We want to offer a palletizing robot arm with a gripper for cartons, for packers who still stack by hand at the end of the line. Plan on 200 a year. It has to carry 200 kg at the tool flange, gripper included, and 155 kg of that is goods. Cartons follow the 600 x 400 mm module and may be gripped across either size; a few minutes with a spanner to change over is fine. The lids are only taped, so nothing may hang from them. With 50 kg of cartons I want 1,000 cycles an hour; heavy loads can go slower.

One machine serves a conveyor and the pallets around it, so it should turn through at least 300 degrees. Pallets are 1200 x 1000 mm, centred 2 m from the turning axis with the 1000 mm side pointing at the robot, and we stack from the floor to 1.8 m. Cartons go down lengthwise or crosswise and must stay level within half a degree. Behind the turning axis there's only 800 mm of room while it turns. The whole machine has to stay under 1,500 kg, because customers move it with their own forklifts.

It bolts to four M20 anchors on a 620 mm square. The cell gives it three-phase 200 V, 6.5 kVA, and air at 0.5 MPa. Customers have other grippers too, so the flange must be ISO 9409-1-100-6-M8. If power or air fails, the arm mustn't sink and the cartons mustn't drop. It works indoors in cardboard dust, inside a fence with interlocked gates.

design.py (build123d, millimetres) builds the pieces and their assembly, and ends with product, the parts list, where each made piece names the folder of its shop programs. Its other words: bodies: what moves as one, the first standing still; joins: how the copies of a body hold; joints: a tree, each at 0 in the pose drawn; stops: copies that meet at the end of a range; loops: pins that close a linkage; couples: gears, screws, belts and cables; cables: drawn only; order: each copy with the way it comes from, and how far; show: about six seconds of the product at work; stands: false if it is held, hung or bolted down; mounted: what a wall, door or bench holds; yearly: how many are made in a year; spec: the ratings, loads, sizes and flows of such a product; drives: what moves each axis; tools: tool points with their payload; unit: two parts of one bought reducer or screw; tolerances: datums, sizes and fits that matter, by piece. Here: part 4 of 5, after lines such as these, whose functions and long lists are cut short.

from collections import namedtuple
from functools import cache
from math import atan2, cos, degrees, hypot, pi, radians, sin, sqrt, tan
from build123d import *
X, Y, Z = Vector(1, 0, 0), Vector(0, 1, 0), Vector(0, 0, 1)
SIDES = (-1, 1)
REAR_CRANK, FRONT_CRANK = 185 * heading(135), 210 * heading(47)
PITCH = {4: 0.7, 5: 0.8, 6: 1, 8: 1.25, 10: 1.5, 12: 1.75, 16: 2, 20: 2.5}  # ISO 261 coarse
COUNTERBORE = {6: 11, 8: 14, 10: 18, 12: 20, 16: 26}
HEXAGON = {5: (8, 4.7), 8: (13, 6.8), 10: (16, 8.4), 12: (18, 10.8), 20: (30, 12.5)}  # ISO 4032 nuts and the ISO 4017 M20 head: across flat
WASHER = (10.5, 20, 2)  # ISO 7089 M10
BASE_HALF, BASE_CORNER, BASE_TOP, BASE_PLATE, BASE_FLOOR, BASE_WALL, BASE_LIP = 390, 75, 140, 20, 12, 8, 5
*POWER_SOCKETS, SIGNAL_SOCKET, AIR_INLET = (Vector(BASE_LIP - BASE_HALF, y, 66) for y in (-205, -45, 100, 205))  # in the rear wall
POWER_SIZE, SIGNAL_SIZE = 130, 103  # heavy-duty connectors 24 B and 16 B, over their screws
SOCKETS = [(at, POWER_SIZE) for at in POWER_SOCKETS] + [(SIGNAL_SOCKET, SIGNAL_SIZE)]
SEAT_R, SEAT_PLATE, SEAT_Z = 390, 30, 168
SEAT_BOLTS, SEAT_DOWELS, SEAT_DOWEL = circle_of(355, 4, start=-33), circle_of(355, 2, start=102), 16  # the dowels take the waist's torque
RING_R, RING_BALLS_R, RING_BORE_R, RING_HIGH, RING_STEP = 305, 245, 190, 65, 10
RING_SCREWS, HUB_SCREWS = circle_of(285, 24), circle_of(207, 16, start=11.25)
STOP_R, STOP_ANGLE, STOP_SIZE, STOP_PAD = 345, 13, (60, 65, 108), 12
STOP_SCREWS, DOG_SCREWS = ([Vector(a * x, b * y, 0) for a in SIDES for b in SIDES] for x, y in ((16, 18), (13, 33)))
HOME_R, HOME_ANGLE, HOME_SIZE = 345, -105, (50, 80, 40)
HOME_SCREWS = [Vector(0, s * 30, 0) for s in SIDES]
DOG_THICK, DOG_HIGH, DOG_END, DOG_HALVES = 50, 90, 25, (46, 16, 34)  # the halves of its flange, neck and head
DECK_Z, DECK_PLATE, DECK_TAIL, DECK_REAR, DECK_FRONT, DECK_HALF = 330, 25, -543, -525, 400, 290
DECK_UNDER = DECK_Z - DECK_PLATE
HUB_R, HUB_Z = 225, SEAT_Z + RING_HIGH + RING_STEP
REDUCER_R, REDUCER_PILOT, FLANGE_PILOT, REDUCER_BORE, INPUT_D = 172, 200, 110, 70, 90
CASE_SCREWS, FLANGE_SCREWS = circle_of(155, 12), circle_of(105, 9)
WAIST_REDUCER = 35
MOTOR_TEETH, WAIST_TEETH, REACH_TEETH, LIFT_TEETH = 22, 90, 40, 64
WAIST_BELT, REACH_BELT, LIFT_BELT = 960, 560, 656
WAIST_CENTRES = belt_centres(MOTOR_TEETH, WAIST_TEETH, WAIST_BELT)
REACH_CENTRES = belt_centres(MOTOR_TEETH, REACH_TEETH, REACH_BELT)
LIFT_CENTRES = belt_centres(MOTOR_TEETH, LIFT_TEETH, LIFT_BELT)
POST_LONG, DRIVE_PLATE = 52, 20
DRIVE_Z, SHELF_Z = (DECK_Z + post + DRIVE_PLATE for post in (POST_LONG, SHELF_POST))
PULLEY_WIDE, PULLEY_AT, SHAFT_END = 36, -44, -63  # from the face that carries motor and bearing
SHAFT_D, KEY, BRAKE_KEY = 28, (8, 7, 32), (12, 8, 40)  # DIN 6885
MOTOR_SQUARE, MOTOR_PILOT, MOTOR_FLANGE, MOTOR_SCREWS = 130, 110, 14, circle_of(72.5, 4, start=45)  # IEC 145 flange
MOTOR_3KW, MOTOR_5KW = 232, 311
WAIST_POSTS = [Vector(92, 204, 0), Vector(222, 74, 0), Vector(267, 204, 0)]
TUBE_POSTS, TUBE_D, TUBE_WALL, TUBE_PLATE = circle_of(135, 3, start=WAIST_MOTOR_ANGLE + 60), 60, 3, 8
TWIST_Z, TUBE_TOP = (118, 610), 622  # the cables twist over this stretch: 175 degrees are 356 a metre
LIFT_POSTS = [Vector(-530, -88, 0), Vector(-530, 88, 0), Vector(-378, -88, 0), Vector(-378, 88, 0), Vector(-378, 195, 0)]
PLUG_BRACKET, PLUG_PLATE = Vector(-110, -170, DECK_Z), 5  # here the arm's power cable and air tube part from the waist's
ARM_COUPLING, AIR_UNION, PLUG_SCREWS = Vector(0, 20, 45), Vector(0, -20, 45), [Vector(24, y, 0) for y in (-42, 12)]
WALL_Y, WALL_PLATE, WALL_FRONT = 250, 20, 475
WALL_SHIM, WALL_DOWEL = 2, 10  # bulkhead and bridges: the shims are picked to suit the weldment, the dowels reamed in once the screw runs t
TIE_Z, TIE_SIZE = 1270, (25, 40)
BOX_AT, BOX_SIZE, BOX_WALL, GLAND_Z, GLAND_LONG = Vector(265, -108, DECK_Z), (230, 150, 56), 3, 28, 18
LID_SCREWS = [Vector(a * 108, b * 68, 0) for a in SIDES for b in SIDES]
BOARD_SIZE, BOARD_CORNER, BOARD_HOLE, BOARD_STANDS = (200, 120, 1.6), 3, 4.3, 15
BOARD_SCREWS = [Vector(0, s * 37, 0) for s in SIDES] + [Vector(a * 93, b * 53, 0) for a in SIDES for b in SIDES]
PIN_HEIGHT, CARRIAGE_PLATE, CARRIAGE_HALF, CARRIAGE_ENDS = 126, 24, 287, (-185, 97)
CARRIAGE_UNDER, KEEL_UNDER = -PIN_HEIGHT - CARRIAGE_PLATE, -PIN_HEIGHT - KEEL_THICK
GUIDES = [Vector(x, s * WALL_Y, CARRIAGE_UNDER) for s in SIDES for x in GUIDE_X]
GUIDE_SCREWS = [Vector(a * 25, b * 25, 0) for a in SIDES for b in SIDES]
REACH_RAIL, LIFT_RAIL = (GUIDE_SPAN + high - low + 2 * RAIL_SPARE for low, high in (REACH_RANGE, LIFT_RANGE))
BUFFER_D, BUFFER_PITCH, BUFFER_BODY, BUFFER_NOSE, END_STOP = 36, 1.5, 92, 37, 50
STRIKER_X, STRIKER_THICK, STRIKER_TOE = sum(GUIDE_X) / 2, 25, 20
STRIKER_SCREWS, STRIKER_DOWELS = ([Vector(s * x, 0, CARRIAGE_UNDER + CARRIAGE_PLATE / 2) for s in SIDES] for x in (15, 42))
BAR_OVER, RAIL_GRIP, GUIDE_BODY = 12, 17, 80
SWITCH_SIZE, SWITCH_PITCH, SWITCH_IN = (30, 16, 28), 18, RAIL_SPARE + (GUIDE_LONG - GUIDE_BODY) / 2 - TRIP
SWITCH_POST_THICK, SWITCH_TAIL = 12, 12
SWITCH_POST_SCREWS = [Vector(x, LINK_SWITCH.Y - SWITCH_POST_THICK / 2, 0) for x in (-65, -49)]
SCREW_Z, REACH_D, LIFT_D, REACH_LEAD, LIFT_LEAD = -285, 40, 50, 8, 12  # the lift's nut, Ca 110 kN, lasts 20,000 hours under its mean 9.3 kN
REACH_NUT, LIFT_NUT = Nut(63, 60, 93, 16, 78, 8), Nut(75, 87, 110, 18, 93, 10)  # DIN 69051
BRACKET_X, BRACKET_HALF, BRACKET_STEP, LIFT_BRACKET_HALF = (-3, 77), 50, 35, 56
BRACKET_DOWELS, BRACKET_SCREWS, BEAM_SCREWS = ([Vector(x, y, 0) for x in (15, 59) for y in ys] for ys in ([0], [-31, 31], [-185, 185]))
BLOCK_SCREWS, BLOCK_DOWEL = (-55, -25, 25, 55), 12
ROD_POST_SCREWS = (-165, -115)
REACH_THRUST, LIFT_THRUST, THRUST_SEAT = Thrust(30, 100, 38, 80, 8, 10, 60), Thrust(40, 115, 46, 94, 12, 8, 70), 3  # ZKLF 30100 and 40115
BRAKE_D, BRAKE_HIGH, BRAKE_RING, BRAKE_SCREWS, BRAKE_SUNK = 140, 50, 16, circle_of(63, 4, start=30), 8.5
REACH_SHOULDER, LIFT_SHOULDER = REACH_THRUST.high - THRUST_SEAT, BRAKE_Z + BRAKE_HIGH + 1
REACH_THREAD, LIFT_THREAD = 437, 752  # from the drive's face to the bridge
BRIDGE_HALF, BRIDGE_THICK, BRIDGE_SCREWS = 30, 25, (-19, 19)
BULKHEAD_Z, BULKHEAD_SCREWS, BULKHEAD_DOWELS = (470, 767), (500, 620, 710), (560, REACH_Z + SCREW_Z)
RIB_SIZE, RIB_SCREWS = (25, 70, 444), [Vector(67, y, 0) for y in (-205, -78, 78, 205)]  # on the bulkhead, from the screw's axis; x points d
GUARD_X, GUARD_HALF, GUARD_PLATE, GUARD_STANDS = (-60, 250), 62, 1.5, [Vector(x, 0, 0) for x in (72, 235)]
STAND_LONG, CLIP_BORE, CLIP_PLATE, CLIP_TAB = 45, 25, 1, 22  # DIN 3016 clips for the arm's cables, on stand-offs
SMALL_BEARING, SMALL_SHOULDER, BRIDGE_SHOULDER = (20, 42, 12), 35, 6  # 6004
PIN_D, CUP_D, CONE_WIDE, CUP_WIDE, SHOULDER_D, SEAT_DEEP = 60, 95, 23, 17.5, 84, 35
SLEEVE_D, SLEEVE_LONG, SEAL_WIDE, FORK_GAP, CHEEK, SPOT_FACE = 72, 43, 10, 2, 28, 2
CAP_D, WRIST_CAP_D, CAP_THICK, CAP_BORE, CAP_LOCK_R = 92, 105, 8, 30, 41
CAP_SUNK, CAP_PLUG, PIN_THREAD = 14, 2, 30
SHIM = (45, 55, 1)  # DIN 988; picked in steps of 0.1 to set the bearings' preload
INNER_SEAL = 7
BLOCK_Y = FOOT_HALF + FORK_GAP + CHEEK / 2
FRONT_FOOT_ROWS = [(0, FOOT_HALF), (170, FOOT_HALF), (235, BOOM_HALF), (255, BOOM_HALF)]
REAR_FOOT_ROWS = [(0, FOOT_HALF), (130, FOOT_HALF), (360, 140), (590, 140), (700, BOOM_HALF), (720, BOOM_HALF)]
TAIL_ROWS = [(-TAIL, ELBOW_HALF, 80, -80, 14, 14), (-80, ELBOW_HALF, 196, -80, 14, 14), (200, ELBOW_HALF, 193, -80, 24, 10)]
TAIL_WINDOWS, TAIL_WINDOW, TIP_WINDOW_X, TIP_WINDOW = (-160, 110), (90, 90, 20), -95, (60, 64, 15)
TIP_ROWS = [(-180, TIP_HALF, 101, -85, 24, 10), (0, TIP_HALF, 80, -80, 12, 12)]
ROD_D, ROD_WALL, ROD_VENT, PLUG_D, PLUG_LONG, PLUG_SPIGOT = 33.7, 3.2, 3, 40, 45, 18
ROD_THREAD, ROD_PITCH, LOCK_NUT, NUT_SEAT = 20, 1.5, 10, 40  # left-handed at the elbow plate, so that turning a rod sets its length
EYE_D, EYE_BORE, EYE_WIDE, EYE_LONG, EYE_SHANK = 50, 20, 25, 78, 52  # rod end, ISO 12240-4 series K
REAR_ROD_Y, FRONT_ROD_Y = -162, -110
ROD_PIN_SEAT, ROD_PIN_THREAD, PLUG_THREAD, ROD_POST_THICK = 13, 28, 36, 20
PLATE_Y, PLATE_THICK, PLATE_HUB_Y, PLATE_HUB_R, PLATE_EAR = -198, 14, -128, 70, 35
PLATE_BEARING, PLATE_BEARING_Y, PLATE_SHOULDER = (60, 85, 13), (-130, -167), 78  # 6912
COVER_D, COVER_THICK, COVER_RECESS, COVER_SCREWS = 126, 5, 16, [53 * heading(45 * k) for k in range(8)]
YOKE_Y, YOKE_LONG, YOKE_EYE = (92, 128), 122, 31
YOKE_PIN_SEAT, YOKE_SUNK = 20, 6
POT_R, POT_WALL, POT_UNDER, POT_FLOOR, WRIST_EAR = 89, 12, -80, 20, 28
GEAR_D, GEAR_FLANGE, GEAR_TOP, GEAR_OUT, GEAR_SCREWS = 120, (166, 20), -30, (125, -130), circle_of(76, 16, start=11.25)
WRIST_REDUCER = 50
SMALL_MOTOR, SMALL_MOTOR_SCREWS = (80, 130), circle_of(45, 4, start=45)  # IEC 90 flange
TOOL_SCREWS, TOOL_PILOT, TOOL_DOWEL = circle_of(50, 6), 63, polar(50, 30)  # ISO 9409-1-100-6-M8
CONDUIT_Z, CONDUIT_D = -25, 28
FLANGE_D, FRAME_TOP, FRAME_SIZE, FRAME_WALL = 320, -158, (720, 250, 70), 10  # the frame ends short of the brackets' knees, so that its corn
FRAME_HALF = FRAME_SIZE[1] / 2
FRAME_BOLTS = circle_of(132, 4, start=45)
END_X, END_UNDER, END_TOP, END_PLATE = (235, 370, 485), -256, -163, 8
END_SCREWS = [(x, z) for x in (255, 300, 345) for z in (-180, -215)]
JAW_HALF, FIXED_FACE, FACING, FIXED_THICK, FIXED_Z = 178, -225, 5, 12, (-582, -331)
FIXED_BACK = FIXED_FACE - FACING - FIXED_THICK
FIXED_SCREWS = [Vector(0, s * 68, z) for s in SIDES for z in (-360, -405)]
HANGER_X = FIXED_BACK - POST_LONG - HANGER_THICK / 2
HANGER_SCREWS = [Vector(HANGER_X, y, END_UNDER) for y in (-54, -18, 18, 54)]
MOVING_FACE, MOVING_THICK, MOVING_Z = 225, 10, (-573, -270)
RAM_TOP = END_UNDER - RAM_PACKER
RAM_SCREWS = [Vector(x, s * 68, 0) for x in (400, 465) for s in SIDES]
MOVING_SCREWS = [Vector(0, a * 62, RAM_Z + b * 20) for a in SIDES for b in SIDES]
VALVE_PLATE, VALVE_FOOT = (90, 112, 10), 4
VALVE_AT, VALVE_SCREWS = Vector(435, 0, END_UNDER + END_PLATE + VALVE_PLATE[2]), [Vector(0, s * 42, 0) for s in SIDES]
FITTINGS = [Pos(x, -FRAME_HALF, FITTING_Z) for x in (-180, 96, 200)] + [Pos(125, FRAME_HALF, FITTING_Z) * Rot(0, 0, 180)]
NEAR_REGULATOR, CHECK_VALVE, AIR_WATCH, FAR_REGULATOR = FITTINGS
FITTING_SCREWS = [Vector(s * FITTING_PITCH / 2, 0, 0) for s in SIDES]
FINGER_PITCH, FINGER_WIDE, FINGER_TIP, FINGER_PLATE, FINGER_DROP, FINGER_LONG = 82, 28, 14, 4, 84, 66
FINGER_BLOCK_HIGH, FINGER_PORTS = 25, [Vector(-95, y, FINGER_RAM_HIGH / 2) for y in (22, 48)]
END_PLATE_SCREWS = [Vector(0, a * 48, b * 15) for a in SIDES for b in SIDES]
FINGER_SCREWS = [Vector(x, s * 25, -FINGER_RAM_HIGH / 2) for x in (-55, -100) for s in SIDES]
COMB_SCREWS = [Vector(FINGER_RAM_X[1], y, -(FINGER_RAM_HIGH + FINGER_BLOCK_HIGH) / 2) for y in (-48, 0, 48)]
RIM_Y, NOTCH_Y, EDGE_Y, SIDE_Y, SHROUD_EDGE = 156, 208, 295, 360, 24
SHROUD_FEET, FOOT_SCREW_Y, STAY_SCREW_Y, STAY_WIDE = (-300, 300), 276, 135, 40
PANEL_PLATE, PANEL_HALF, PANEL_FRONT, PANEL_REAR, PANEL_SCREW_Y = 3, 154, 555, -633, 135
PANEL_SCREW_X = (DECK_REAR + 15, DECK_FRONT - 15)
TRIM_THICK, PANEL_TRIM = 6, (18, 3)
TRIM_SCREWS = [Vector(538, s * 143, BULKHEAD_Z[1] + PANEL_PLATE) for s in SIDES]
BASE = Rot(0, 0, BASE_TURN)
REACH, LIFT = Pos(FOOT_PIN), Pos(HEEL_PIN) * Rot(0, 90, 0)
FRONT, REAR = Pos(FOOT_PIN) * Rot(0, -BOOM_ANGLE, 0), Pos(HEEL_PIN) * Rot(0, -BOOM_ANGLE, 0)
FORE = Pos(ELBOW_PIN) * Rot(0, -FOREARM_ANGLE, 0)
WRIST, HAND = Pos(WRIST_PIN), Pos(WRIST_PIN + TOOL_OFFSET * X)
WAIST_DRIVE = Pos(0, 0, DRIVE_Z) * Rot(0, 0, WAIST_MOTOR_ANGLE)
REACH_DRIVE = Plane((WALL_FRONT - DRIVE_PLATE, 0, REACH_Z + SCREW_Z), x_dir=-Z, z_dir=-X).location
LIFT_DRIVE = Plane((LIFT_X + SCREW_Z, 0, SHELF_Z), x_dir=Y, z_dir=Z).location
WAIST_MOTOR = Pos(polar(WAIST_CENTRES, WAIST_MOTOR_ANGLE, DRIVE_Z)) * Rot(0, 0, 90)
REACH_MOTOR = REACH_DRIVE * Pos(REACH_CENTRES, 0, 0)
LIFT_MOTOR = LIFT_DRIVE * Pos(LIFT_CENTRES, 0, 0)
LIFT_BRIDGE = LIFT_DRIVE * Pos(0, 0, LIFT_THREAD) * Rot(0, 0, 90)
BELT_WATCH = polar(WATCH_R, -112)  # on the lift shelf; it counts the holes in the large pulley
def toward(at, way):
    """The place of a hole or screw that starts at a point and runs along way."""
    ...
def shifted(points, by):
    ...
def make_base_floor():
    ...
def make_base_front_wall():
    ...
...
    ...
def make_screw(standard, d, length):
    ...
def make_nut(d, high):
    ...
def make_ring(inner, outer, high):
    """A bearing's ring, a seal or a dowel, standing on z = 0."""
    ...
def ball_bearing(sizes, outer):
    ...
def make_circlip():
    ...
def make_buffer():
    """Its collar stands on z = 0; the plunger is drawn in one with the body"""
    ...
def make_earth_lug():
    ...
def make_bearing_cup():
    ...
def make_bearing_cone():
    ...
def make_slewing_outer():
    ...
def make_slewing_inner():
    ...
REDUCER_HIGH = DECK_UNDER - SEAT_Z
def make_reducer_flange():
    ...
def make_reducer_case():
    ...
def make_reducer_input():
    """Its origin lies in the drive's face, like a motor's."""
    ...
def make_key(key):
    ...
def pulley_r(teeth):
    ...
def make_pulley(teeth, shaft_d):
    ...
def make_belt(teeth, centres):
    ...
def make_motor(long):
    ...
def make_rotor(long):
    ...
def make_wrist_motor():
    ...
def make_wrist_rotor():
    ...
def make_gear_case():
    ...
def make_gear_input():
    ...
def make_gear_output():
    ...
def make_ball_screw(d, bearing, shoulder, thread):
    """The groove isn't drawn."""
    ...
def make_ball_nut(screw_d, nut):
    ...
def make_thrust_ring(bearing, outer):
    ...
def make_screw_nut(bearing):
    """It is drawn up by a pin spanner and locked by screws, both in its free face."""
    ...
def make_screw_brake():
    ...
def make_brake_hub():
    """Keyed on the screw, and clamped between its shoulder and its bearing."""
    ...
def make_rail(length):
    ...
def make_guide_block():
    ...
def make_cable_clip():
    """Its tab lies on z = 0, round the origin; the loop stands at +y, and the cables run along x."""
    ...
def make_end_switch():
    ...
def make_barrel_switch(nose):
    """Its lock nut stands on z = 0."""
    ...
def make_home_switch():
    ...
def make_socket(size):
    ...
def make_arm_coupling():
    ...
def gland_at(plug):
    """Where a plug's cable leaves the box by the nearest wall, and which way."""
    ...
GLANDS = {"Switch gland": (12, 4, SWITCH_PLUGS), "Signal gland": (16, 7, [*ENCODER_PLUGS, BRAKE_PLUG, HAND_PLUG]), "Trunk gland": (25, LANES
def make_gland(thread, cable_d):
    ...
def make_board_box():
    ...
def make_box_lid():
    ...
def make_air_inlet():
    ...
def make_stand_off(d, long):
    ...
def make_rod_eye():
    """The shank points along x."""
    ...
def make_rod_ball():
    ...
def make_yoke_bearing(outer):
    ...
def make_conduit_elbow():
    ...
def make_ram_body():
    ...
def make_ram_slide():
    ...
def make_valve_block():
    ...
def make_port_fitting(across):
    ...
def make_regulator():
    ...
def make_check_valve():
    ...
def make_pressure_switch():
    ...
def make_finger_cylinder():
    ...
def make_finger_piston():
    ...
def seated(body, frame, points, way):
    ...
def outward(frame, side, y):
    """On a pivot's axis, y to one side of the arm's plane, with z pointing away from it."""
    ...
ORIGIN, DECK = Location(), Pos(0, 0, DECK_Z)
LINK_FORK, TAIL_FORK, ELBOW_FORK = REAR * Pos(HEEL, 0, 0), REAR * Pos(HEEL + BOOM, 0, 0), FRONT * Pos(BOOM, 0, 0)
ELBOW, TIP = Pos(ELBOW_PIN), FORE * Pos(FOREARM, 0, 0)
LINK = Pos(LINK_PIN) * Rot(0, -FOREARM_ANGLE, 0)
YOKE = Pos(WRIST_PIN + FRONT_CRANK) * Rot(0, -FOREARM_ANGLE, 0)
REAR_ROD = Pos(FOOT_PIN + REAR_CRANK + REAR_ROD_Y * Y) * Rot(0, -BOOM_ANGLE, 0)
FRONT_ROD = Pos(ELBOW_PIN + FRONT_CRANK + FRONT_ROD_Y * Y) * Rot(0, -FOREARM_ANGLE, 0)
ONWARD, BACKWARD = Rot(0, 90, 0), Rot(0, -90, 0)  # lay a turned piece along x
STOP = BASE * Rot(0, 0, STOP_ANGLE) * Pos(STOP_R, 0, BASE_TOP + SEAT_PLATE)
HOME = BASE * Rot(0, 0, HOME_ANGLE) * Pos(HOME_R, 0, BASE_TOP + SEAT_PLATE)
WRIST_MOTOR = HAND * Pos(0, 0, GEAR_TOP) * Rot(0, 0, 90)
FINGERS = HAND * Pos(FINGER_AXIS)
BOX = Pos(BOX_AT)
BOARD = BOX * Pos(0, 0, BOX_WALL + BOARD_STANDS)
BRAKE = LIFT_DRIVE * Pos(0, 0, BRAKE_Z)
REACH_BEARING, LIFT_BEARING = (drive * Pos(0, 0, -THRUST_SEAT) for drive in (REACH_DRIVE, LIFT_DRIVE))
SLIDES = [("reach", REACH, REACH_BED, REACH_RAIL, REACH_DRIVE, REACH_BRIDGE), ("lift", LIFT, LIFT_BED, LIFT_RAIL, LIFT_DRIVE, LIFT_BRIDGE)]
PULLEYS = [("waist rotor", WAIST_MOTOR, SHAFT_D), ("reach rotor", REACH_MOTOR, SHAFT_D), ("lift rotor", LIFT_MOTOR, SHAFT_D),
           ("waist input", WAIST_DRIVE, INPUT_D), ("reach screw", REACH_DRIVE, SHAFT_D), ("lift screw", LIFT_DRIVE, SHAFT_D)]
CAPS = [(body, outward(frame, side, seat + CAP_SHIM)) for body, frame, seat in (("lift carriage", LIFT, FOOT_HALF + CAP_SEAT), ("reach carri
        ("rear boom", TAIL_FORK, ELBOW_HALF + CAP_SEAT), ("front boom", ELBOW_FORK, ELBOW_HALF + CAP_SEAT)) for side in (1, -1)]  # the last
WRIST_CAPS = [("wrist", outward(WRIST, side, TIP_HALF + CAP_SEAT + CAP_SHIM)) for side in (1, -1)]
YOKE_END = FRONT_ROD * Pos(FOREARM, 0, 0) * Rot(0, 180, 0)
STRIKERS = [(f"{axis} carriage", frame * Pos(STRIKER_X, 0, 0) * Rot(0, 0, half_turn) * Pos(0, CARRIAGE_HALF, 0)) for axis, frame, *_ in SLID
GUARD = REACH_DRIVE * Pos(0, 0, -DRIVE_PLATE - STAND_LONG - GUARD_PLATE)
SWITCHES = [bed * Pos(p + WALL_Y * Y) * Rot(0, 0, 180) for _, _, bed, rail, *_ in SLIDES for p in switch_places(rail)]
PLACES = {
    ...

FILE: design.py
    "Trim nut": seated("turntable", ORIGIN, shifted(TRIM_SCREWS, -PANEL_PLATE * Z), Z),
    "Upper trim": [("turntable", Pos(0, y, 0)) for y in (TRIM_THICK / 2 - NOTCH_Y, RIM_Y - TRIM_THICK / 2)],
    "Lower trim": [("turntable", Pos(0, s * (RIM_Y - TRIM_THICK / 2), 0)) for s in SIDES],
}
NUT_FRAMES = [frame * Plane((BRACKET_X[1], 0, SCREW_Z), x_dir=Y, z_dir=X).location for _, frame, *_ in SLIDES]


def on_carriages(points, way):
    return [place for axis, frame, *_ in SLIDES for place in seated(f"{axis} carriage", frame, points, way)]


def through_walls(points):
    """Screws from outside, through both side walls, into a piece between them."""
    return [("turntable", toward(p + s * (WALL_Y + WALL_PLATE / 2) * Y, -s * Y)) for p in points for s in SIDES]


# Each kind of screw: standard, thread, length, places. Cap screws are class 12.9, the others 8.8 or 10.9; those in metal get a medium thread locker.
SCREWS = {
    "Socket screw": ("ISO4762", 4, 12, seated("base", BASE, [at + p - 5 * X for at, size in SOCKETS for p in socket_screws(size)], X)),
    "Flange screw": ("ISO4762", 12, 50, seated("base", BASE, shifted(FLANGE_SCREWS, BASE_TOP * Z), Z)),
    "Ring screw": ("ISO4762", 12, 90, seated("base", BASE, shifted(RING_SCREWS, (SEAT_Z + RING_HIGH) * Z), -Z)),
    "Seat bolt": ("ISO4017", 20, 50, seated("base", BASE, shifted(SEAT_BOLTS, (BASE_TOP + SEAT_PLATE) * Z), -Z)),
    "Stop screw": ("ISO4762", 16, 60, seated("base", STOP, shifted(STOP_SCREWS, -SEAT_PLATE * Z), Z)),
    "Home screw": ("ISO4762", 6, 55, seated("base", HOME, shifted(HOME_SCREWS, (HOME_SIZE[2] - 8) * Z), -Z)),
    "Dog screw": ("ISO4762", 16, 50, seated("turntable", DECK, shifted(DOG_SCREWS, -STOP_R * X), -Z)),
    "Hub screw": ("ISO4762", 12, 100, seated("turntable", DECK, shifted(HUB_SCREWS, -13 * Z), -Z)),
    "Case screw": ("ISO4762", 12, 30, seated("turntable", DECK, shifted(CASE_SCREWS, -13 * Z), -Z)),
    "Post screw": ("ISO4762", 12, 90, seated("turntable", ORIGIN, shifted(WAIST_POSTS, DRIVE_Z * Z), -Z)),
    "Shelf screw": ("ISO4762", 12, 120, seated("turntable", ORIGIN, shifted(LIFT_POSTS, SHELF_Z * Z), -Z)),
    "Plug screw": ("ISO4762", 6, 16, seated("turntable", Pos(PLUG_BRACKET), shifted(PLUG_SCREWS, PLUG_PLATE * Z), -Z)),
    "Lid screw": ("ISO4762", 4, 12, seated("turntable", BOX, shifted(LID_SCREWS, (BOX_SIZE[2] + BOX_WALL) * Z), -Z)),
    "Tube screw": ("ISO4762", 12, 80, seated("turntable", DECK, shifted(TUBE_POSTS, (POST_LONG + TUBE_PLATE) * Z), -Z)),
    "Earth screw": ("ISO4762", 8, 12, [(body, at * Pos(0, 0, 1.5)) for body, at in PLACES["Earth lug"]]),
    "Board screw": ("ISO4762", 4, 8, seated("turntable", BOARD, shifted(BOARD_SCREWS, BOARD_SIZE[2] * Z), -Z)),
    "Motor screw": ("ISO4762", 8, 35, [p for frame in (WAIST_MOTOR, REACH_MOTOR, LIFT_MOTOR) for p in seated("turntable", frame, shifted(MOTOR_SCREWS, MOTOR_FLANGE * Z), -Z)]),
    "Pulley screw": ("ISO4026", 6, 6, [(body, frame * toward((d / 2 + 9, 0, PULLEY_AT), -X)) for body, frame, d in PULLEYS]),
    "Thrust screw": ("ISO4762", 10, 55, seated("turntable", REACH_BEARING, shifted(thrust_screws(REACH_THRUST), REACH_THRUST.high * Z), -Z)),
    "Lift bearing screw": ("ISO4762", 8, 70, seated("turntable", BRAKE, shifted(thrust_screws(LIFT_THRUST), -BRAKE_SUNK * Z), -Z)),
    "Brake screw": ("ISO4762", 6, 55, seated("turntable", BRAKE, shifted(BRAKE_SCREWS, (BRAKE_HIGH - BRAKE_SUNK) * Z), -Z)),
    "Nut screw": ("ISO4762", 8, 35, seated("reach carriage", NUT_FRAMES[0], shifted(nut_screws(REACH_NUT), REACH_NUT.thick * Z), -Z)),
    "Lift nut screw": ("ISO4762", 10, 35, seated("lift carriage", NUT_FRAMES[1], shifted(nut_screws(LIFT_NUT), LIFT_NUT.thick * Z), -Z)),
    "Bridge screw": ("ISO4762", 10, 40, through_walls(cross_holes(BRIDGE_SCREWS, []))),
    "Bulkhead screw": ("ISO4762", 10, 40, through_walls(cross_holes([], BULKHEAD_SCREWS))),
    "Rail screw": ("ISO4762", 8, 35, [p for _, _, bed, rail, *_ in SLIDES for s in SIDES for p in seated("turntable", bed, shifted(rail_holes(rail), (0, s * WALL_Y, RAIL_GRIP)), -Z)]),
    "Striker screw": ("ISO4762", 12, 45, [p for body, at in STRIKERS for p in seated(body, at, shifted(STRIKER_SCREWS, STRIKER_THICK * Y), -Y)]),
    "Rib screw": ("ISO4762", 10, 40, seated("turntable", REACH_DRIVE, shifted(RIB_SCREWS, -DRIVE_PLATE * Z), Z)),
    "Stand-off screw": ("ISO7380", 6, 12, seated("turntable", GUARD, GUARD_STANDS, Z) + [(body, at * Pos(0, 0, 2 * CLIP_PLATE)) for body, at in PLACES["Cable clip"]]),
    "Switch screw": ("ISO4762", 5, 25, [p for at in SWITCHES for p in seated("turntable", at, [(s * SWITCH_PITCH / 2, SWITCH_SIZE[1], 0) for s in SIDES], -Y)]),
    "Guide screw": ("ISO4762", 8, 35, on_carriages([g + p + CARRIAGE_PLATE * Z for g in GUIDES for p in GUIDE_SCREWS], -Z)),
    "Bracket screw": ("ISO4762", 16, 75, seated("reach carriage", REACH, shifted(BRACKET_SCREWS, -PIN_HEIGHT * Z), -Z) + seated("lift carriage", LIFT, shifted(BEAM_SCREWS, -PIN_HEIGHT * Z), -Z)),
    "Beam screw": ("ISO4762", 16, 110, seated("lift carriage", LIFT, shifted(BRACKET_SCREWS, -PIN_HEIGHT * Z), -Z)),
    "Switch post screw": ("ISO4762", 6, 60, seated("reach carriage", REACH, shifted(SWITCH_POST_SCREWS, KEEL_UNDER * Z), Z)),
    "Block screw": ("ISO4762", 12, 70, on_carriages([(x, s * BLOCK_Y, KEEL_UNDER) for s in SIDES for x in BLOCK_SCREWS], Z)),
    "Rod post screw": ("ISO4762", 12, 70, seated("reach carriage", REACH, [(x, REAR_ROD_Y - (EYE_WIDE + ROD_POST_THICK) / 2, KEEL_UNDER) for x in ROD_POST_SCREWS], Z)),
    "Cap screw": ("ISO4762", 12, 35, [(body, at * Pos(0, 0, CAP_THICK - CAP_SUNK)) for body, at in CAPS[:-1] + WRIST_CAPS]),
    "Lock screw": ("ISO7380", 5, 16, [(body, at * Pos(CAP_LOCK_R, 0, CAP_THICK)) for body, at in CAPS]),
    "Keeper screw": ("ISO10642", 12, 35, seated("front boom", ELBOW, [(PLATE_BEARING_Y[1] - PLATE_BEARING[2] - 10) * Y], Y)),
    "Cover screw": ("ISO7380", 6, 16, seated("elbow plate", ELBOW, shifted(COVER_SCREWS, (PLATE_Y - COVER_THICK) * Y), Y)),
    "Eye screw": ("ISO10642", 10, 30, seated("reach carriage", REACH, [REAR_CRANK + (REAR_ROD_Y - EYE_WIDE / 2 - ROD_POST_THICK) * Y], Y) + seated("elbow plate", ELBOW, [REAR_CRANK + PLATE_Y * Y], Y)),
    "Boss screw": ("ISO4762", 10, 80, seated("elbow plate", ELBOW, [FRONT_CRANK + (PLATE_Y + 8) * Y], Y)),
    "Yoke screw": ("ISO4762", 10, 70, [(body, at * Pos(0, 0, -YOKE_SUNK)) for body, at in PLACES["Yoke pin"]]),
    "Gear screw": ("ISO4762", 6, 30, seated("wrist", HAND, shifted(GEAR_SCREWS, (POT_UNDER + 2 - GEAR_FLANGE[1]) * Z), Z)),
    "Wrist motor screw": ("ISO4762", 6, 20, seated("wrist", WRIST_MOTOR, shifted(SMALL_MOTOR_SCREWS, 8 * Z), -Z)),
    "Tool screw": ("ISO4762", 8, 30, seated("hand", HAND, shifted(TOOL_SCREWS, (FRAME_TOP + 11) * Z), Z)),
    "Frame bolt": ("ISO4762", 12, 45, seated("hand", HAND, shifted(FRAME_BOLTS, (GEAR_OUT[1] - 6) * Z), -Z)),
    "End screw": ("ISO7380", 8, 20, [p for s in SIDES for p in seated("hand", HAND, [(end * x, s * (FRAME_HALF + END_PLATE), z) for end in SIDES for x, z in END_SCREWS], -s * Y)]),
    "Ram screw": ("ISO4762", 10, 40, seated("hand", HAND, shifted(RAM_SCREWS, (END_UNDER + END_PLATE) * Z), -Z)),
    "Hanger screw": ("ISO4762", 10, 40, seated("hand", HAND, shifted(HANGER_SCREWS, END_PLATE * Z), -Z)),
    "Moving screw": ("ISO10642", 10, 25, seated("jaw", HAND, shifted(MOVING_SCREWS, MOVING_FACE * X), X)),
    "Fixed screw": ("ISO10642", 12, 80, seated("hand", HAND, shifted(FIXED_SCREWS, (FIXED_FACE - FACING) * X), -X)),
    "Finger screw": ("ISO4762", 8, 35, seated("fingers", FINGERS, shifted(FINGER_SCREWS, -FINGER_BLOCK_HIGH * Z), Z)),
    "Comb screw": ("ISO4762", 8, 20, seated("fingers", FINGERS, shifted(COMB_SCREWS, FINGER_PLATE * X), -X)),
    "Piston screw": ("ISO10642", 8, 25, seated("hand", FINGERS, shifted(END_PLATE_SCREWS, FIXED_THICK * X), -X)),
    "Valve screw": ("ISO4762", 5, 20, seated("hand", HAND, shifted(VALVE_SCREWS, VALVE_AT + VALVE_FOOT * Z), -Z)),
    "Fitting screw": ("ISO4762", 5, 12, [p for at in FITTINGS for p in seated("hand", HAND * at, shifted(FITTING_SCREWS, -4 * Y), Y)]),
    "Shroud screw": ("ISO4762", 6, 16, [p for s in SIDES for p in seated("turntable", ORIGIN, [(x, s * FOOT_SCREW_Y, DECK_UNDER - PANEL_PLATE) for x in SHROUD_FEET], Z)
                     + seated("turntable", Pos(LIFT_BRIDGE.position), [(0, s * STAY_SCREW_Y, BRIDGE_THICK + PANEL_PLATE)], -Z)]),
    "Trim screw": ("ISO7380", 5, 12, seated("turntable", ORIGIN, shifted(TRIM_SCREWS, PANEL_TRIM[1] * Z), -Z)),
    "Panel screw": ("ISO7380", 6, 12, [p for s in SIDES for p in seated("turntable", Pos(0, s * PANEL_SCREW_Y, 0), [(x, 0, DECK_UNDER - PANEL_PLATE) for x in PANEL_SCREW_X], Z)
                    + seated("turntable", Pos(0, s * PANEL_SCREW_Y, PANEL_PLATE), [(WALL_FRONT - DRIVE_PLATE / 2, 0, BULKHEAD_Z[1]), (DECK_REAR + TIE_SIZE[0] / 2, 0, TIE_Z)], -Z)]),
}
PLACES |= {name: places for name, (*_, places) in SCREWS.items()}


def copies(name, piece):
    return [at * piece for _, at in PLACES[name]]


def screws(name):
    return copies(name, make_screw(*SCREWS[name][:3]))


if __name__ == "__main__":
    assembly = Compound(children=[
        BASE * make_base_floor(),  # Base floor-1
        BASE * Pos(0, 0, BASE_FLOOR) * make_base_front_wall(),  # Base front wall-1
        BASE * Pos(0, 0, BASE_FLOOR) * make_base_rear_wall(),  # Base rear wall-1
        BASE * Pos(0, 0, BASE_TOP) * make_base_top(),  # Base top-1
        *copies("Power socket", make_socket(POWER_SIZE)),  # Power socket
        BASE * Pos(SIGNAL_SOCKET) * make_socket(SIGNAL_SIZE),  # Socket-1
        BASE * toward(AIR_INLET, X) * make_air_inlet(),  # Air inlet-1
        BASE * Pos(0, 0, BASE_TOP) * make_ring_seat(),  # Ring seat-1
        BASE * Pos(0, 0, SEAT_Z) * make_slewing_outer(),  # Slewing ring outer-1
        Pos(0, 0, SEAT_Z) * make_slewing_inner(),  # Slewing ring inner-1
        BASE * Pos(0, 0, SEAT_Z) * make_reducer_flange(),  # Waist reducer flange-1
        Pos(0, 0, SEAT_Z) * make_reducer_case(),  # Waist reducer case-1
        WAIST_DRIVE * make_reducer_input(),  # Waist reducer input-1
        STOP * make_stop_block(),  # Stop block-1
        *copies("Seat dowel", make_ring(0, SEAT_DOWEL, 40)),  # Seat dowel
        *copies("Stop pad", make_stop_pad()),  # Stop pad
        HOME * make_home_switch(),  # Home switch-1

        DECK * make_turntable(),  # Turntable-1
        Pos(0, 0, HUB_Z) * make_hub_ring(),  # Hub ring-1
        Pos(-STOP_R, 0, DECK_UNDER) * make_stop_dog(),  # Stop dog-1
        *copies("Waist switch", make_barrel_switch(DECK_PLATE + DOG_END - 1)),  # Waist switch
        *copies("Side wall", make_side_wall()),  # Side wall
        *copies("Reach bar", make_reach_bar()),  # Reach bar
        *copies("Lift bar", make_lift_bar()),  # Lift bar
        Pos(DECK_REAR + TIE_SIZE[0] / 2, 0, TIE_Z) * make_top_tie(),  # Top tie-1
        *copies("Post", make_post()),  # Post
        *copies("Shelf post", make_shelf_post()),  # Shelf post
        Pos(WAIST_MOTOR.position) * make_waist_motor_plate(),  # Waist motor plate-1
        DECK * Pos(0, 0, POST_LONG) * make_tube_plate(),  # Tube plate-1
        Pos(0, 0, SEAT_Z) * make_cable_tube(),  # Cable tube-1
        Pos(0, 0, TWIST_Z[1]) * make_cable_grommet(),  # Cable grommet-1
        Pos(PLUG_BRACKET) * make_plug_bracket(),  # Plug bracket-1
        toward(PLUG_BRACKET + ARM_COUPLING, X) * make_arm_coupling(),  # Arm coupling-1
        toward(PLUG_BRACKET + AIR_UNION, X) * make_air_inlet(),  # Air inlet-2
        *copies("Earth lug", make_earth_lug()),  # Earth lug
        BOX * make_board_box(),  # Board box-1
        BOX * Pos(0, 0, BOX_SIZE[2]) * make_box_lid(),  # Box lid-1
        *copies("Switch gland", make_gland(*GLANDS["Switch gland"][:2])),  # Switch gland
        *copies("Signal gland", make_gland(*GLANDS["Signal gland"][:2])),  # Signal gland
        *copies("Trunk gland", make_gland(*GLANDS["Trunk gland"][:2])),  # Trunk gland
        *copies("Board stand", make_stand_off(4, BOARD_STANDS)),  # Board stand
        BOARD * make_junction_board(),  # Junction board-1

        WAIST_MOTOR * make_motor(MOTOR_5KW),  # Waist motor-1
        WAIST_MOTOR * make_rotor(MOTOR_5KW),  # Waist rotor-1
        REACH_MOTOR * make_motor(MOTOR_3KW),  # Reach motor-1
        REACH_MOTOR * make_rotor(MOTOR_3KW),  # Reach rotor-1
        LIFT_MOTOR * make_motor(MOTOR_5KW),  # Lift motor-1
        LIFT_MOTOR * make_rotor(MOTOR_5KW),  # Lift rotor-1
        *copies("Key", make_key(KEY)),  # Key
        *copies("Motor pulley", make_pulley(MOTOR_TEETH, SHAFT_D)),  # Motor pulley
        WAIST_DRIVE * Pos(0, 0, PULLEY_AT) * make_pulley(WAIST_TEETH, INPUT_D),  # Waist pulley-1
        REACH_DRIVE * Pos(0, 0, PULLEY_AT) * make_pulley(REACH_TEETH, SHAFT_D),  # Reach pulley-1
        LIFT_DRIVE * Pos(0, 0, PULLEY_AT) * make_pulley(LIFT_TEETH, SHAFT_D),  # Lift pulley-1
        WAIST_DRIVE * Pos(0, 0, PULLEY_AT) * make_belt(WAIST_TEETH, WAIST_CENTRES),  # Waist belt-1
        REACH_DRIVE * Pos(0, 0, PULLEY_AT) * make_belt(REACH_TEETH, REACH_CENTRES),  # Reach belt-1
        LIFT_DRIVE * Pos(0, 0, PULLEY_AT) * make_belt(LIFT_TEETH, LIFT_CENTRES),  # Lift belt-1

        REACH_DRIVE * make_bulkhead(),  # Bulkhead-1
        REACH_DRIVE * Pos(RIB_SCREWS[0].X, 0, 0) * make_bulkhead_rib(),  # Bulkhead rib-1
        GUARD * make_belt_guard(),  # Belt guard-1
        *copies("Stand-off", make_stand_off(6, STAND_LONG)),  # Stand-off
        *copies("Cable clip", make_cable_clip()),  # Cable clip
        *copies("Motor nut", make_nut(8, HEXAGON[8][1])),  # Motor nut
        Pos(LIFT_DRIVE.position) * make_lift_shelf(),  # Lift shelf-1
        Pos(LIFT_DRIVE.position + BELT_WATCH) * make_barrel_switch(DRIVE_PLATE + 4),  # Belt watch-1
        REACH_BEARING * make_thrust_ring(REACH_THRUST, outer=True),  # Thrust bearing outer-1
        REACH_BEARING * make_thrust_ring(REACH_THRUST, outer=False),  # Thrust bearing inner-1

        REACH_BEARING * make_screw_nut(REACH_THRUST),  # Screw nut-1
        LIFT_BEARING * make_thrust_ring(LIFT_THRUST, outer=True),  # Lift bearing outer-1
        LIFT_BEARING * make_thrust_ring(LIFT_THRUST, outer=False),  # Lift bearing inner-1
        LIFT_BEARING * make_screw_nut(LIFT_THRUST),  # Lift lock nut-1
        BRAKE * make_brake_ring(),  # Brake ring-1
        BRAKE * make_screw_brake(),  # Screw brake-1
        BRAKE * make_brake_hub(),  # Brake hub-1
        BRAKE * Pos(LIFT_THRUST.bore / 2 + 3, 0, BRAKE_HIGH / 2) * make_key(BRAKE_KEY),  # Brake key-1
        REACH_DRIVE * make_ball_screw(REACH_D, REACH_THRUST, REACH_SHOULDER, REACH_THREAD),  # Reach screw-1
        LIFT_DRIVE * make_ball_screw(LIFT_D, LIFT_THRUST, LIFT_SHOULDER, LIFT_THREAD),  # Lift screw-1
        NUT_FRAMES[0] * make_ball_nut(REACH_D, REACH_NUT),  # Reach nut-1
        NUT_FRAMES[1] * make_ball_nut(LIFT_D, LIFT_NUT),  # Lift nut-1
        *copies("Bridge", make_bridge()),  # Bridge
        *copies("Bridge shim", make_bridge_shim()),  # Bridge shim
        *copies("Bulkhead shim", make_bulkhead_shim()),  # Bulkhead shim
        *copies("Wall dowel", make_ring(0, WALL_DOWEL, 40)),  # Wall dowel
        *copies("Small bearing outer", ball_bearing(SMALL_BEARING, outer=True)),  # Small bearing outer
        *copies("Small bearing inner", ball_bearing(SMALL_BEARING, outer=False)),  # Small bearing inner
        *copies("Circlip", make_circlip()),  # Circlip
        *copies("Reach rail", make_rail(REACH_RAIL)),  # Reach rail
        *copies("Lift rail", make_rail(LIFT_RAIL)),  # Lift rail
        *copies("Guide block", make_guide_block()),  # Guide block
        *copies("End stop", make_end_stop()),  # End stop
        *copies("Buffer", make_buffer()),  # Buffer
        *copies("End switch", make_end_switch()),  # End switch
        *copies("Carriage plate", make_carriage_plate()),  # Carriage plate
        REACH * Pos(BRACKET_X[1], 0, SCREW_Z) * make_nut_bracket(),  # Nut bracket-1
        LIFT * Pos(BRACKET_X[1], 0, SCREW_Z) * make_lift_bracket(),  # Lift bracket-1
        LIFT * Pos(0, 0, KEEL_UNDER) * make_carriage_beam(),  # Carriage beam-1
        *copies("Bracket dowel", make_ring(0, BLOCK_DOWEL, 30)),  # Bracket dowel
        *copies("Striker", make_striker()),  # Striker
        *copies("Striker dowel", make_ring(0, BLOCK_DOWEL, 32)),  # Striker dowel
        REACH * make_switch_post(),  # Switch post-1
        *copies("Angle switch", make_barrel_switch(CHEEK)),  # Angle switch
        *copies("Shaft block", make_shaft_block()),  # Shaft block
        *copies("Block dowel", make_ring(0, BLOCK_DOWEL, 30)),  # Block dowel
        REACH * Pos(REAR_CRANK + (REAR_ROD_Y - EYE_WIDE / 2) * Y) * make_rod_post(),  # Rod post-1

        FRONT * make_front_foot(),  # Front foot-1
        FRONT * Pos(FRONT_FOOT_ROWS[-1][0], 0, 0) * make_front_tube(),  # Front tube-1
        ELBOW_FORK * make_front_fork(),  # Front fork-1
        REAR * make_rear_foot(),  # Rear foot-1
        REAR * Pos(REAR_FOOT_ROWS[-1][0], 0, 0) * make_rear_tube(),  # Rear tube-1
        TAIL_FORK * make_rear_head(),  # Rear head-1
        LINK * make_short_link(),  # Short link-1
        FORE * make_forearm_tail(),  # Forearm tail-1
        FORE * Pos(TAIL_ROWS[-1][0], 0, 0) * make_forearm_near_shell(),  # Forearm near shell-1
        FORE * Pos(TAIL_ROWS[-1][0], 0, 0) * make_forearm_far_shell(),  # Forearm far shell-1
        TIP * make_forearm_tip(),  # Forearm tip-1
        FORE * Pos(TAIL_WINDOWS[1], 0, TAIL_ROWS[0][3] + 2) * make_tail_grommet(),  # Tail grommet-1
        TIP * Pos(TIP_WINDOW_X, 0, TIP_ROWS[1][2] + 2) * make_tip_grommet(),  # Tip grommet-1
        *copies("Bearing cup", make_bearing_cup()),  # Bearing cup
        *copies("Bearing cone", make_bearing_cone()),  # Bearing cone
        *copies("Lip seal", make_ring(SLEEVE_D, CUP_D, SEAL_WIDE)),  # Lip seal
        *copies("Inner seal", make_ring(SLEEVE_D, SHOULDER_D + 0.2, INNER_SEAL)),  # Inner seal
        *copies("Shim", make_ring(*SHIM)),  # Shim
        *copies("Link spacer", make_link_spacer()),  # Link spacer
        *copies("Foot pin", make_foot_pin()),  # Foot pin
        *copies("Tail pin", make_tail_pin()),  # Tail pin
        outward(ELBOW, 1, 0) * make_elbow_pin(),  # Elbow pin-1
        outward(WRIST, 1, 0) * make_wrist_pin(),  # Wrist pin-1
        *copies("Pivot cap", make_pivot_cap()),  # Pivot cap
        *copies("Wrist cap", make_wrist_cap()),  # Wrist cap
        *copies("Cap shim", make_cap_shim()),  # Cap shim
        *copies("Cap plug", make_ring(0, COUNTERBORE[12] + 0.4, CAP_PLUG)),  # Cap plug
        CAPS[-1][1] * make_elbow_sleeve(),  # Elbow sleeve-1

        ELBOW * make_elbow_plate(),  # Elbow plate-1
        *copies("Plate bearing outer", ball_bearing(PLATE_BEARING, outer=True)),  # Plate bearing outer
        *copies("Plate bearing inner", ball_bearing(PLATE_BEARING, outer=False)),  # Plate bearing inner
        outward(ELBOW, -1, PLATE_BEARING[2] - PLATE_BEARING_Y[0]) * make_plate_spacer(),  # Plate spacer-1
        outward(ELBOW, -1, PLATE_BEARING[2] - PLATE_BEARING_Y[1]) * make_keeper(),  # Keeper-1
        outward(ELBOW, -1, -PLATE_Y) * make_hub_cover(),  # Hub cover-1
        REAR_ROD * Pos(EYE_SHANK + PLUG_LONG, 0, 0) * ONWARD * make_rear_rod(),  # Rear rod-1
        FRONT_ROD * Pos(EYE_SHANK + PLUG_LONG, 0, 0) * ONWARD * make_front_rod(),  # Front rod-1
        *copies("Rod plug", make_rod_plug()),  # Rod plug
        *copies("Rod nut", make_nut(ROD_THREAD, LOCK_NUT)),  # Rod nut
        *copies("Rod eye", make_rod_eye()),  # Rod eye
        *copies("Rod ball", make_rod_ball()),  # Rod ball
        *copies("Left plug", make_left_plug()),  # Left plug
        *copies("Left nut", make_nut(ROD_THREAD, LOCK_NUT)),  # Left nut
        *copies("Left eye", make_rod_eye()),  # Left eye
        *copies("Left ball", make_rod_ball()),  # Left ball
        *copies("Rod pin", make_rod_pin()),  # Rod pin
        YOKE_END * Pos(YOKE_LONG - 28, 0, 0) * BACKWARD * make_screw("stud", ROD_THREAD, 80),  # Rod stud-1
        YOKE * make_yoke(),  # Yoke-1
        *copies("Yoke pin", make_yoke_pin()),  # Yoke pin
        *copies("Yoke bearing outer", make_yoke_bearing(outer=True)),  # Yoke bearing outer
        *copies("Yoke bearing inner", make_yoke_bearing(outer=False)),  # Yoke bearing inner
        *copies("Yoke washer", make_ring(*WASHER)),  # Yoke washer
        *copies("Yoke nut", make_nut(10, HEXAGON[10][1])),  # Yoke nut

        WRIST * make_wrist_housing(),  # Wrist housing-1
        HAND * make_gear_case(),  # Wrist reducer case-1
        HAND * Rot(0, 0, 90) * make_gear_input(),  # Wrist reducer input-1
        HAND * make_gear_output(),  # Wrist reducer flange-1
        WRIST_MOTOR * make_wrist_motor(),  # Wrist motor-1
        WRIST_MOTOR * make_wrist_rotor(),  # Wrist rotor-1
        HAND * Pos(POT_R, 0, CONDUIT_Z) * make_conduit_elbow(),  # Conduit elbow-1

        HAND * Pos(0, 0, GEAR_OUT[1]) * make_tool_flange(),  # Tool flange-1
        HAND * Pos(TOOL_DOWEL + (GEAR_OUT[1] - 10) * Z) * make_ring(0, 8, 20),  # Tool dowel-1
        HAND * Pos(0, 0, FRAME_TOP) * make_hand_frame(),  # Hand frame-1
        *copies("Frame nut", make_nut(12, HEXAGON[12][1])),  # Frame nut
        *copies("End bracket", make_end_bracket()),  # End bracket
        HAND * Pos(0, 0, RAM_TOP) * make_ram_packer(),  # Ram packer-1
        HAND * make_ram_body(),  # Clamp cylinder-1
        HAND * make_ram_slide(),  # Clamp piston-1
        HAND * Pos(MOVING_FACE, 0, 0) * make_moving_plate(),  # Moving plate-1
        HAND * Pos(MOVING_FACE - FACING, 0, 0) * make_moving_facing(),  # Moving facing-1
        *copies("Port fitting", make_port_fitting(14)),  # Port fitting
        HAND * Pos(VALVE_AT) * make_valve_plate(),  # Valve plate-1
        HAND * Pos(VALVE_AT) * make_valve_block(),  # Valve block-1
        *copies("Regulator", make_regulator()),  # Regulator
        HAND * CHECK_VALVE * make_check_valve(),  # Check valve-1
        HAND * AIR_WATCH * make_pressure_switch(),  # Pressure switch-1
        HAND * make_hanger_flange(),  # Hanger flange-1
        HAND * Pos(HANGER_X, 0, 0) * make_hanger(),  # Hanger-1
        HAND * Pos(FIXED_BACK, 0, 0) * make_fixed_plate(),  # Fixed plate-1
        HAND * Pos(FIXED_FACE - FACING, 0, 0) * make_facing(),  # Facing-1
        FINGERS * make_finger_piston(),  # Finger piston-1
        FINGERS * make_finger_cylinder(),  # Finger cylinder-1
        *copies("Port valve", make_port_fitting(17)),  # Port valve
        FINGERS * make_finger_block(),  # Finger block-1
        FINGERS * make_finger_comb(),  # Finger comb-1

        ORIGIN * make_near_shroud(),  # Near shroud-1
        ORIGIN * make_far_shroud(),  # Far shroud-1
        *copies("Cover post", make_cover_post()),  # Cover post
        *copies("Shroud foot", make_shroud_foot()),  # Shroud foot
        *copies("Shroud stay", make_shroud_stay()),  # Shroud stay
        *copies("Vent screen", make_vent_screen()),  # Vent screen
        *copies("Vent frame", make_vent_frame()),  # Vent frame
        *copies("Upper trim", make_upper_trim()),  # Upper trim
        *copies("Lower trim", make_lower_trim()),  # Lower trim
        ORIGIN * make_front_panel(),  # Front panel-1
        Pos(TRIM_SCREWS[0].X, 0, TRIM_SCREWS[0].Z) * make_panel_trim(),  # Panel trim-1
        *copies("Trim nut", make_nut(5, HEXAGON[5][1])),  # Trim nut
        ORIGIN * make_rear_panel(),  # Rear panel-1

        *screws("Socket screw"),  # Socket screw
        *screws("Flange screw"),  # Flange screw
        *screws("Ring screw"),  # Ring screw
        *screws("Seat bolt"),  # Seat bolt
        *screws("Stop screw"),  # Stop screw
        *screws("Home screw"),  # Home screw
        *screws("Dog screw"),  # Dog screw
        *screws("Hub screw"),  # Hub screw
        *screws("Case screw"),  # Case screw
        *screws("Post screw"),  # Post screw
        *screws("Shelf screw"),  # Shelf screw
        *screws("Plug screw"),  # Plug screw
        *screws("Lid screw"),  # Lid screw
        *screws("Tube screw"),  # Tube screw
        *screws("Earth screw"),  # Earth screw
        *screws("Board screw"),  # Board screw
        *screws("Motor screw"),  # Motor screw
        *screws("Pulley screw"),  # Pulley screw
        *screws("Thrust screw"),  # Thrust screw
        *screws("Lift bearing screw"),  # Lift bearing screw
        *screws("Brake screw"),  # Brake screw
        *screws("Nut screw"),  # Nut screw
        *screws("Lift nut screw"),  # Lift nut screw
        *screws("Bridge screw"),  # Bridge screw
        *screws("Bulkhead screw"),  # Bulkhead screw
        *screws("Rail screw"),  # Rail screw
        *screws("Striker screw"),  # Striker screw
        *screws("Rib screw"),  # Rib screw
        *screws("Stand-off screw"),  # Stand-off screw
        *screws("Switch screw"),  # Switch screw
        *screws("Guide screw"),  # Guide screw
        *screws("Bracket screw"),  # Bracket screw
        *screws("Beam screw"),  # Beam screw
        *screws("Switch post screw"),  # Switch post screw
        *screws("Block screw"),  # Block screw
        *screws("Rod post screw"),  # Rod post screw
        *screws("Cap screw"),  # Cap screw
        *screws("Lock screw"),  # Lock screw
        *screws("Keeper screw"),  # Keeper screw
        *screws("Cover screw"),  # Cover screw
        *screws("Eye screw"),  # Eye screw
        *screws("Boss screw"),  # Boss screw
        *screws("Yoke screw"),  # Yoke screw
        *screws("Gear screw"),  # Gear screw
        *screws("Wrist motor screw"),  # Wrist motor screw
        *screws("Tool screw"),  # Tool screw
        *screws("Frame bolt"),  # Frame bolt
        *screws("End screw"),  # End screw
        *screws("Ram screw"),  # Ram screw
        *screws("Hanger screw"),  # Hanger screw
        *screws("Moving screw"),  # Moving screw
        *screws("Fixed screw"),  # Fixed screw
        *screws("Finger screw"),  # Finger screw
        *screws("Comb screw"),  # Comb screw
        *screws("Piston screw"),  # Piston screw
        *screws("Valve screw"),  # Valve screw
        *screws("Fitting screw"),  # Fitting screw
        *screws("Shroud screw"),  # Shroud screw
        *screws("Trim screw"),  # Trim screw
        *screws("Panel screw"),  # Panel screw
    ])


# ---------------------------------------------------------------- The product

def each(name, first=1, last=None):
    """The names of a piece's copies."""
    return [f"{name}-{k}" for k in range(first, (last or len(PLACES[name])) + 1)]


def one(*names):
    return [f"{name}-1" for name in names]


def made(material, finish, *names, **more):
    return {name: {"folder": name.lower().replace(" ", "_"), "material": material, "finish": finish, **more} for name in names}


def bought(what, finish, grams, threads=None, material="steel", **more):
    return {"bought": what, "finish": finish, "material": material, "grams": grams, **({"threads": threads} if threads else {}), **more}


def threads(points, way, d, depth, pitch=None, male=False):
    return [{"male": male, "d": d, "pitch": pitch or PITCH[d], "from": Vector(p), "to": Vector(p) + way * depth} for p in points]


def pulley(teeth, shaft_d, grams, material="steel", finish="blackened steel"):
    return bought(f"timing pulley HTD 8M-30, {teeth} teeth, bore {shaft_d} with keyway", finish, grams, threads([(pulley_r(teeth) - 4, 0, 0)], -X, 6, pulley_r(teeth) - 7.3 - shaft_d / 2), material)


def stand_off(d, long, grams):
    return bought(f"hexagon stand-off M{d} x {long}, male and female", "zinc steel", grams, threads([(0, 0, 0)], -Z, d, 8, male=True) + threads([(0, 0, long)], -Z, d, 2 * d + 1))


def ball_screw(what, bearing, grams):
    return bought(what, "steel", grams, threads([(0, 0, -DRIVE_PLATE - 5)], Z, bearing.bore, DRIVE_PLATE + 5 - THRUST_SEAT, 1.5, male=True))


def lock_nut(bearing, grams):
    return bought(f"precision lock nut M{bearing.bore}x1.5 with face holes for a pin spanner and axial locking screws", "blackened steel", grams, threads([(0, 0, 0)], -Z, bearing.bore, 20, 1.5))


def barrel_switch(nose):
    return bought(f"inductive proximity switch M12 x {nose + SWITCH_TAIL}, 24 V 0.3 W, with both outputs", "chrome", 30, threads([(0, 0, 0)], -Z, 12, nose, 1, male=True), "brass")


def port_fitting(what, grams):
    return bought(what, "chrome", grams, threads([(0, 0, 0)], -Z, 10, 7, 1, male=True), "brass")


STEEL, CAST, LIGHT = "structural steel S355", "cast steel", "aluminium 6061-T6"
BLUE, CREAM, GREY = "#0c1cb4 paint", "#ebe4da paint", "#464c66 paint"
SLEWING = "four-point ball slewing ring 610 x 380 x 75, sealed"
CYCLOIDAL = f"hollow cycloidal reducer {WAIST_REDUCER}:1, 1960 N m rated, 4900 at peak"
PLANETARY = f"planetary reducer {WRIST_REDUCER}:1, 170 N m rated, 340 at peak, with lip seal and crossed-roller flange, 125 across, for 450 N m of tilt"
SERVO = "AC servo motor 200 V {} kW, 3000 rpm rated and 4500 at most, with 24 V brake and absolute encoder ({})"
THRUST, TAPER, ROD_END = "double-row angular contact bearing ZKLF 30100-2RS", "taper roller bearing 32012", "rod end, male, bore 20, M20x1.5"
LIFT_BEARING_NAME, SCREW_BRAKE = "double-row angular contact bearing ZKLF 40115-2RS", "spring-applied holding brake 60 N m, bore 40, 24 V 45 W"
REACH_SCREW, LIFT_SCREW = (f"ball screw {d} x {lead}, {long} long, its nut with wipers and oil reservoir" for d, lead, long in
                           ((REACH_D, REACH_LEAD, REACH_THREAD - REACH_SHOULDER), (LIFT_D, LIFT_LEAD, LIFT_THREAD - LIFT_SHOULDER)))
RAM, FINGER_RAM = "guided air cylinder 63 x 100 on ball bushings, 0.5 MPa, with two reed switches", "guided air cylinder 40 x 50, 0.5 MPa"
BOARD_BOX = "die-cast box 230 x 150 x 59 with clear lid and gasket, IP66, drilled and tapped by its maker"
SCREW_FINISH = dict.fromkeys(("Seat bolt", "Ring screw", "Lock screw", "Eye screw", "Yoke screw"), BLUE) | dict.fromkeys(("Cover screw", "Boss screw", "End screw", "Fixed screw", "Frame bolt", "Fitting screw", "Ram screw"), "zinc steel")

PIECES = {
    **made(STEEL, BLUE, "Base floor", "Base top", "Ring seat", "Stop block", "Stop dog", "Turntable", "Side wall", "Reach bar", "Lift bar", "Top tie", "Waist motor plate", "Tube plate", "Cable tube",
           "Lift shelf", "Bulkhead", "Bulkhead rib", "End stop", "Bridge", "Carriage plate", "Shaft block", "Nut bracket", "Lift bracket", "Carriage beam", "Striker", "Switch post",
           "Rod post", "Rear rod", "Front rod", "Rod plug"),
    **made("mild steel S235", BLUE, "Base front wall", "Base rear wall", "Plug bracket"),
    **made(STEEL, "#10142c paint", "Hub ring"),
    **made("free-cutting steel 11SMnPb30", "zinc steel", "Post", "Shelf post"),
    **made(CAST, CREAM, "Front foot", "Front fork", "Rear foot", "Rear head", "Forearm tail", "Forearm tip"),
    **made("ductile iron", CREAM, "Short link"),
    **made(STEEL, CREAM, "Front tube", "Rear tube"),
    **made("mild steel S235", CREAM, "Forearm near shell", "Forearm far shell"),
    **made("alloy steel 42CrMo4", "steel", "Foot pin", "Tail pin", "Elbow pin", "Wrist pin"),
    **made("steel C45", "blackened steel", "Link spacer", "Plate spacer", "Keeper", "Rod pin", "Brake ring"),
    **made("steel C45", BLUE, "Pivot cap", "Wrist cap", "Elbow sleeve", "Yoke pin"),
    **made("ductile iron", BLUE, "Elbow plate"),
    **made("aluminium A356", BLUE, "Yoke"),
    **made(LIGHT, BLUE, "Hub cover"),
    **made("aluminium A356", CREAM, "Wrist housing"),
    **made(LIGHT, CREAM, "Tool flange"),
    **made("aluminium 6063-T6", "#c00c1c paint", "Hand frame"),
    **made("mild steel S235", GREY, "End bracket"),
    **made(LIGHT, GREY, "Hanger", "Hanger flange"),
    **made(LIGHT, "#c00c1c paint", "Valve plate"),
    **made(LIGHT, "aluminium", "Ram packer", "Moving plate", "Fixed plate", "Finger block"),
    **made("stainless steel 304", "stainless steel", "Finger comb", "Vent screen", "Bridge shim", "Bulkhead shim", "Cap shim"),
    **made("rubber NBR", "black rubber", "Stop pad", "Cable grommet", "Tail grommet", "Tip grommet", "Facing", "Moving facing", "Upper trim", "Lower trim", "Panel trim"),
    **made("ABS", "#ebe4da plastic", "Near shroud", "Far shroud", inside="#141828 plastic"),
    **made("ABS", "black plastic", "Cover post"),
    **made("aluminium 5052-H32", CREAM, "Front panel", "Rear panel", "Vent frame"),
    **made("aluminium 5052-H32", "aluminium", "Shroud foot", "Shroud stay"),
    **made("steel DC01", "#10142c paint", "Belt guard"),
    **made("FR4", "green", "Junction board"),
    **made(STEEL, BLUE, "Left plug"),
    **{name: {"bought": f"{standard} M{d}x{length}", **({"finish": SCREW_FINISH[name]} if name in SCREW_FINISH else {})} for name, (standard, d, length, _) in SCREWS.items()},
    "Frame nut": {"bought": "ISO4032 M12"},
    "Motor nut": {"bought": "ISO4032 M8"},
    "Trim nut": {"bought": "ISO4032 M5"},
    "Yoke nut": {"bought": "ISO4032 M10"},
    "Yoke washer": {"bought": "ISO7089 M10"},
    "Rod nut": {"bought": "ISO4035 M20x1.5"},
    "Block dowel": {"bought": "ISO2338 12x30"},
    "Bracket dowel": {"bought": "ISO2338 12x30"},
    "Striker dowel": bought("hardened dowel pin ISO 8734 12 m6 x 32", "steel", 28),  # 45 kN in shear at a buffer's greatest force, of the 88 that it bears
    "Wall dowel": {"bought": "ISO2338 10x40"},
    "Seat dowel": {"bought": "ISO2338 16x40"},
    "Tool dowel": {"bought": "ISO2338 8x20"},
    "Small bearing outer": {"bought": "BEARING 6004"},
    "Small bearing inner": {"bought": "BEARING 6004"},
    "Circlip": bought("retaining ring DIN 472 42 x 1.75", "blackened steel", 5, material="spring steel", flexible=True),
    "Buffer": bought("viscoelastic shock absorber M36x1.5, stroke 25, 600 J, 30 kN at most", "zinc steel", 800, threads([(0, 0, 0)], -Z, BUFFER_D, BUFFER_BODY, BUFFER_PITCH, male=True)),
    "Cap plug": bought("rubber plug for a counterbore of 20", "#0c1cb4 plastic", 1, material="rubber EPDM"),
    "Earth lug": bought("ring cable lug M8, 6 mm2", "zinc steel", 5, material="copper"),
    "Power socket": bought("heavy-duty connector 24 B, keyed, 690 V, six contacts of 100 A and six of 16 A", "grey paint", 600, material="aluminium"),
    "Socket": bought("heavy-duty connector 16 B, keyed, 40 contacts of 10 A", "grey paint", 350, material="aluminium"),
    "Arm coupling": bought("keyed motor connector M23, 630 V 28 A, panel socket M20x1.5 and plug", "chrome", 180, threads([(0, 0, 0)], -Z, 20, 18, 1.5, male=True), "brass"),
    "Board box": bought(BOARD_BOX, "grey paint", 650, threads(shifted(LID_SCREWS, BOX_SIZE[2] * Z), -Z, 4, 12)
                        + [hole for thread, _, plugs in GLANDS.values() for at, out in map(gland_at, plugs) for hole in threads([at], -out, thread, BOX_WALL, 1.5)], "aluminium"),
    "Box lid": bought(BOARD_BOX, "clear", 125, material="PC"),
    **{name: bought(f"cable gland M{thread}x1.5 with screen contact", "chrome", 2 * thread, threads([(0, 0, 0)], -Z, thread, 6, 1.5, male=True), "brass") for name, (thread, *_) in GLANDS.items()},
    "Air inlet": bought("push-in bulkhead union 10 mm, M16x1.5", "brass", 50, threads([(0, 0, 0)], -Z, 16, 18, 1.5, male=True), "brass"),
    "Slewing ring outer": bought(SLEWING, BLUE, 46000),
    "Slewing ring inner": bought(SLEWING, "#10142c paint", 36000, threads(shifted(HUB_SCREWS, (RING_HIGH + RING_STEP) * Z), -Z, 12, 34)),
    "Waist reducer flange": bought(CYCLOIDAL, "steel", 29000, threads(FLANGE_SCREWS, Z, 12, 28)),
    "Waist reducer case": bought(CYCLOIDAL, "black paint", 24000, threads(shifted(CASE_SCREWS, REDUCER_HIGH * Z), -Z, 12, 26)),
    "Waist reducer input": bought(CYCLOIDAL, "steel", 2200),
    "Home switch": bought("inductive proximity switch 24 V 0.3 W, block type", "#a8a494 plastic", 200, material="PBT"),
    "End switch": bought("inductive proximity switch 24 V 0.3 W, normally closed", "orange plastic", 60, material="PBT"),
    "Belt watch": barrel_switch(DRIVE_PLATE + 4),
    "Waist switch": barrel_switch(DECK_PLATE + DOG_END - 1),
    "Angle switch": barrel_switch(CHEEK),
    "Board stand": stand_off(4, BOARD_STANDS, 5),
    "Stand-off": stand_off(6, STAND_LONG, 30),
    "Cable clip": bought("rubber-lined clip DIN 3016, 25 x 15", "black rubber", 14),
    "Waist motor": bought(SERVO.format(5, "waist"), "black paint", 14500),
    "Waist rotor": bought(SERVO.format(5, "waist"), "steel", 5000),
    "Reach motor": bought(SERVO.format(3, "reach"), "black paint", 9500),
    "Reach rotor": bought(SERVO.format(3, "reach"), "steel", 3500),
    "Lift motor": bought(SERVO.format(5, "lift"), "black paint", 14500),
    "Lift rotor": bought(SERVO.format(5, "lift"), "steel", 5000),
    "Wrist motor": bought(SERVO.format(0.75, "wrist"), "black paint", 2200),
    "Wrist rotor": bought(SERVO.format(0.75, "wrist"), "steel", 700),
    "Key": bought("parallel key DIN 6885 A 8x7x32", "steel", 13),
    "Motor pulley": pulley(MOTOR_TEETH, SHAFT_D, 560),
    "Waist pulley": pulley(WAIST_TEETH, INPUT_D, 3200, "aluminium", "aluminium"),
    "Reach pulley": pulley(REACH_TEETH, SHAFT_D, 1500),
    "Lift pulley": pulley(LIFT_TEETH, SHAFT_D, 4700),
    "Waist belt": bought(f"high-torque toothed belt HTD {WAIST_BELT}-8M-30", "black rubber", 150, material="rubber"),
    "Reach belt": bought(f"high-torque toothed belt HTD {REACH_BELT}-8M-30", "black rubber", 95, material="rubber"),
    "Lift belt": bought(f"high-torque toothed belt HTD {LIFT_BELT}-8M-30", "black rubber", 110, material="rubber"),
    "Thrust bearing outer": bought(THRUST, "steel", 1200),
    "Thrust bearing inner": bought(THRUST, "steel", 450),
    "Lift bearing outer": bought(LIFT_BEARING_NAME, "steel", 1600),
    "Lift bearing inner": bought(LIFT_BEARING_NAME, "steel", 600),
    "Screw nut": lock_nut(REACH_THRUST, 160),
    "Lift lock nut": lock_nut(LIFT_THRUST, 210),
    "Screw brake": bought(SCREW_BRAKE, "black paint", 4200),
    "Brake hub": bought(SCREW_BRAKE, "steel", 1000),
    "Brake key": bought("parallel key DIN 6885 A 12x8x40", "steel", 28),
    "Reach screw": ball_screw(REACH_SCREW, REACH_THRUST, 4000),
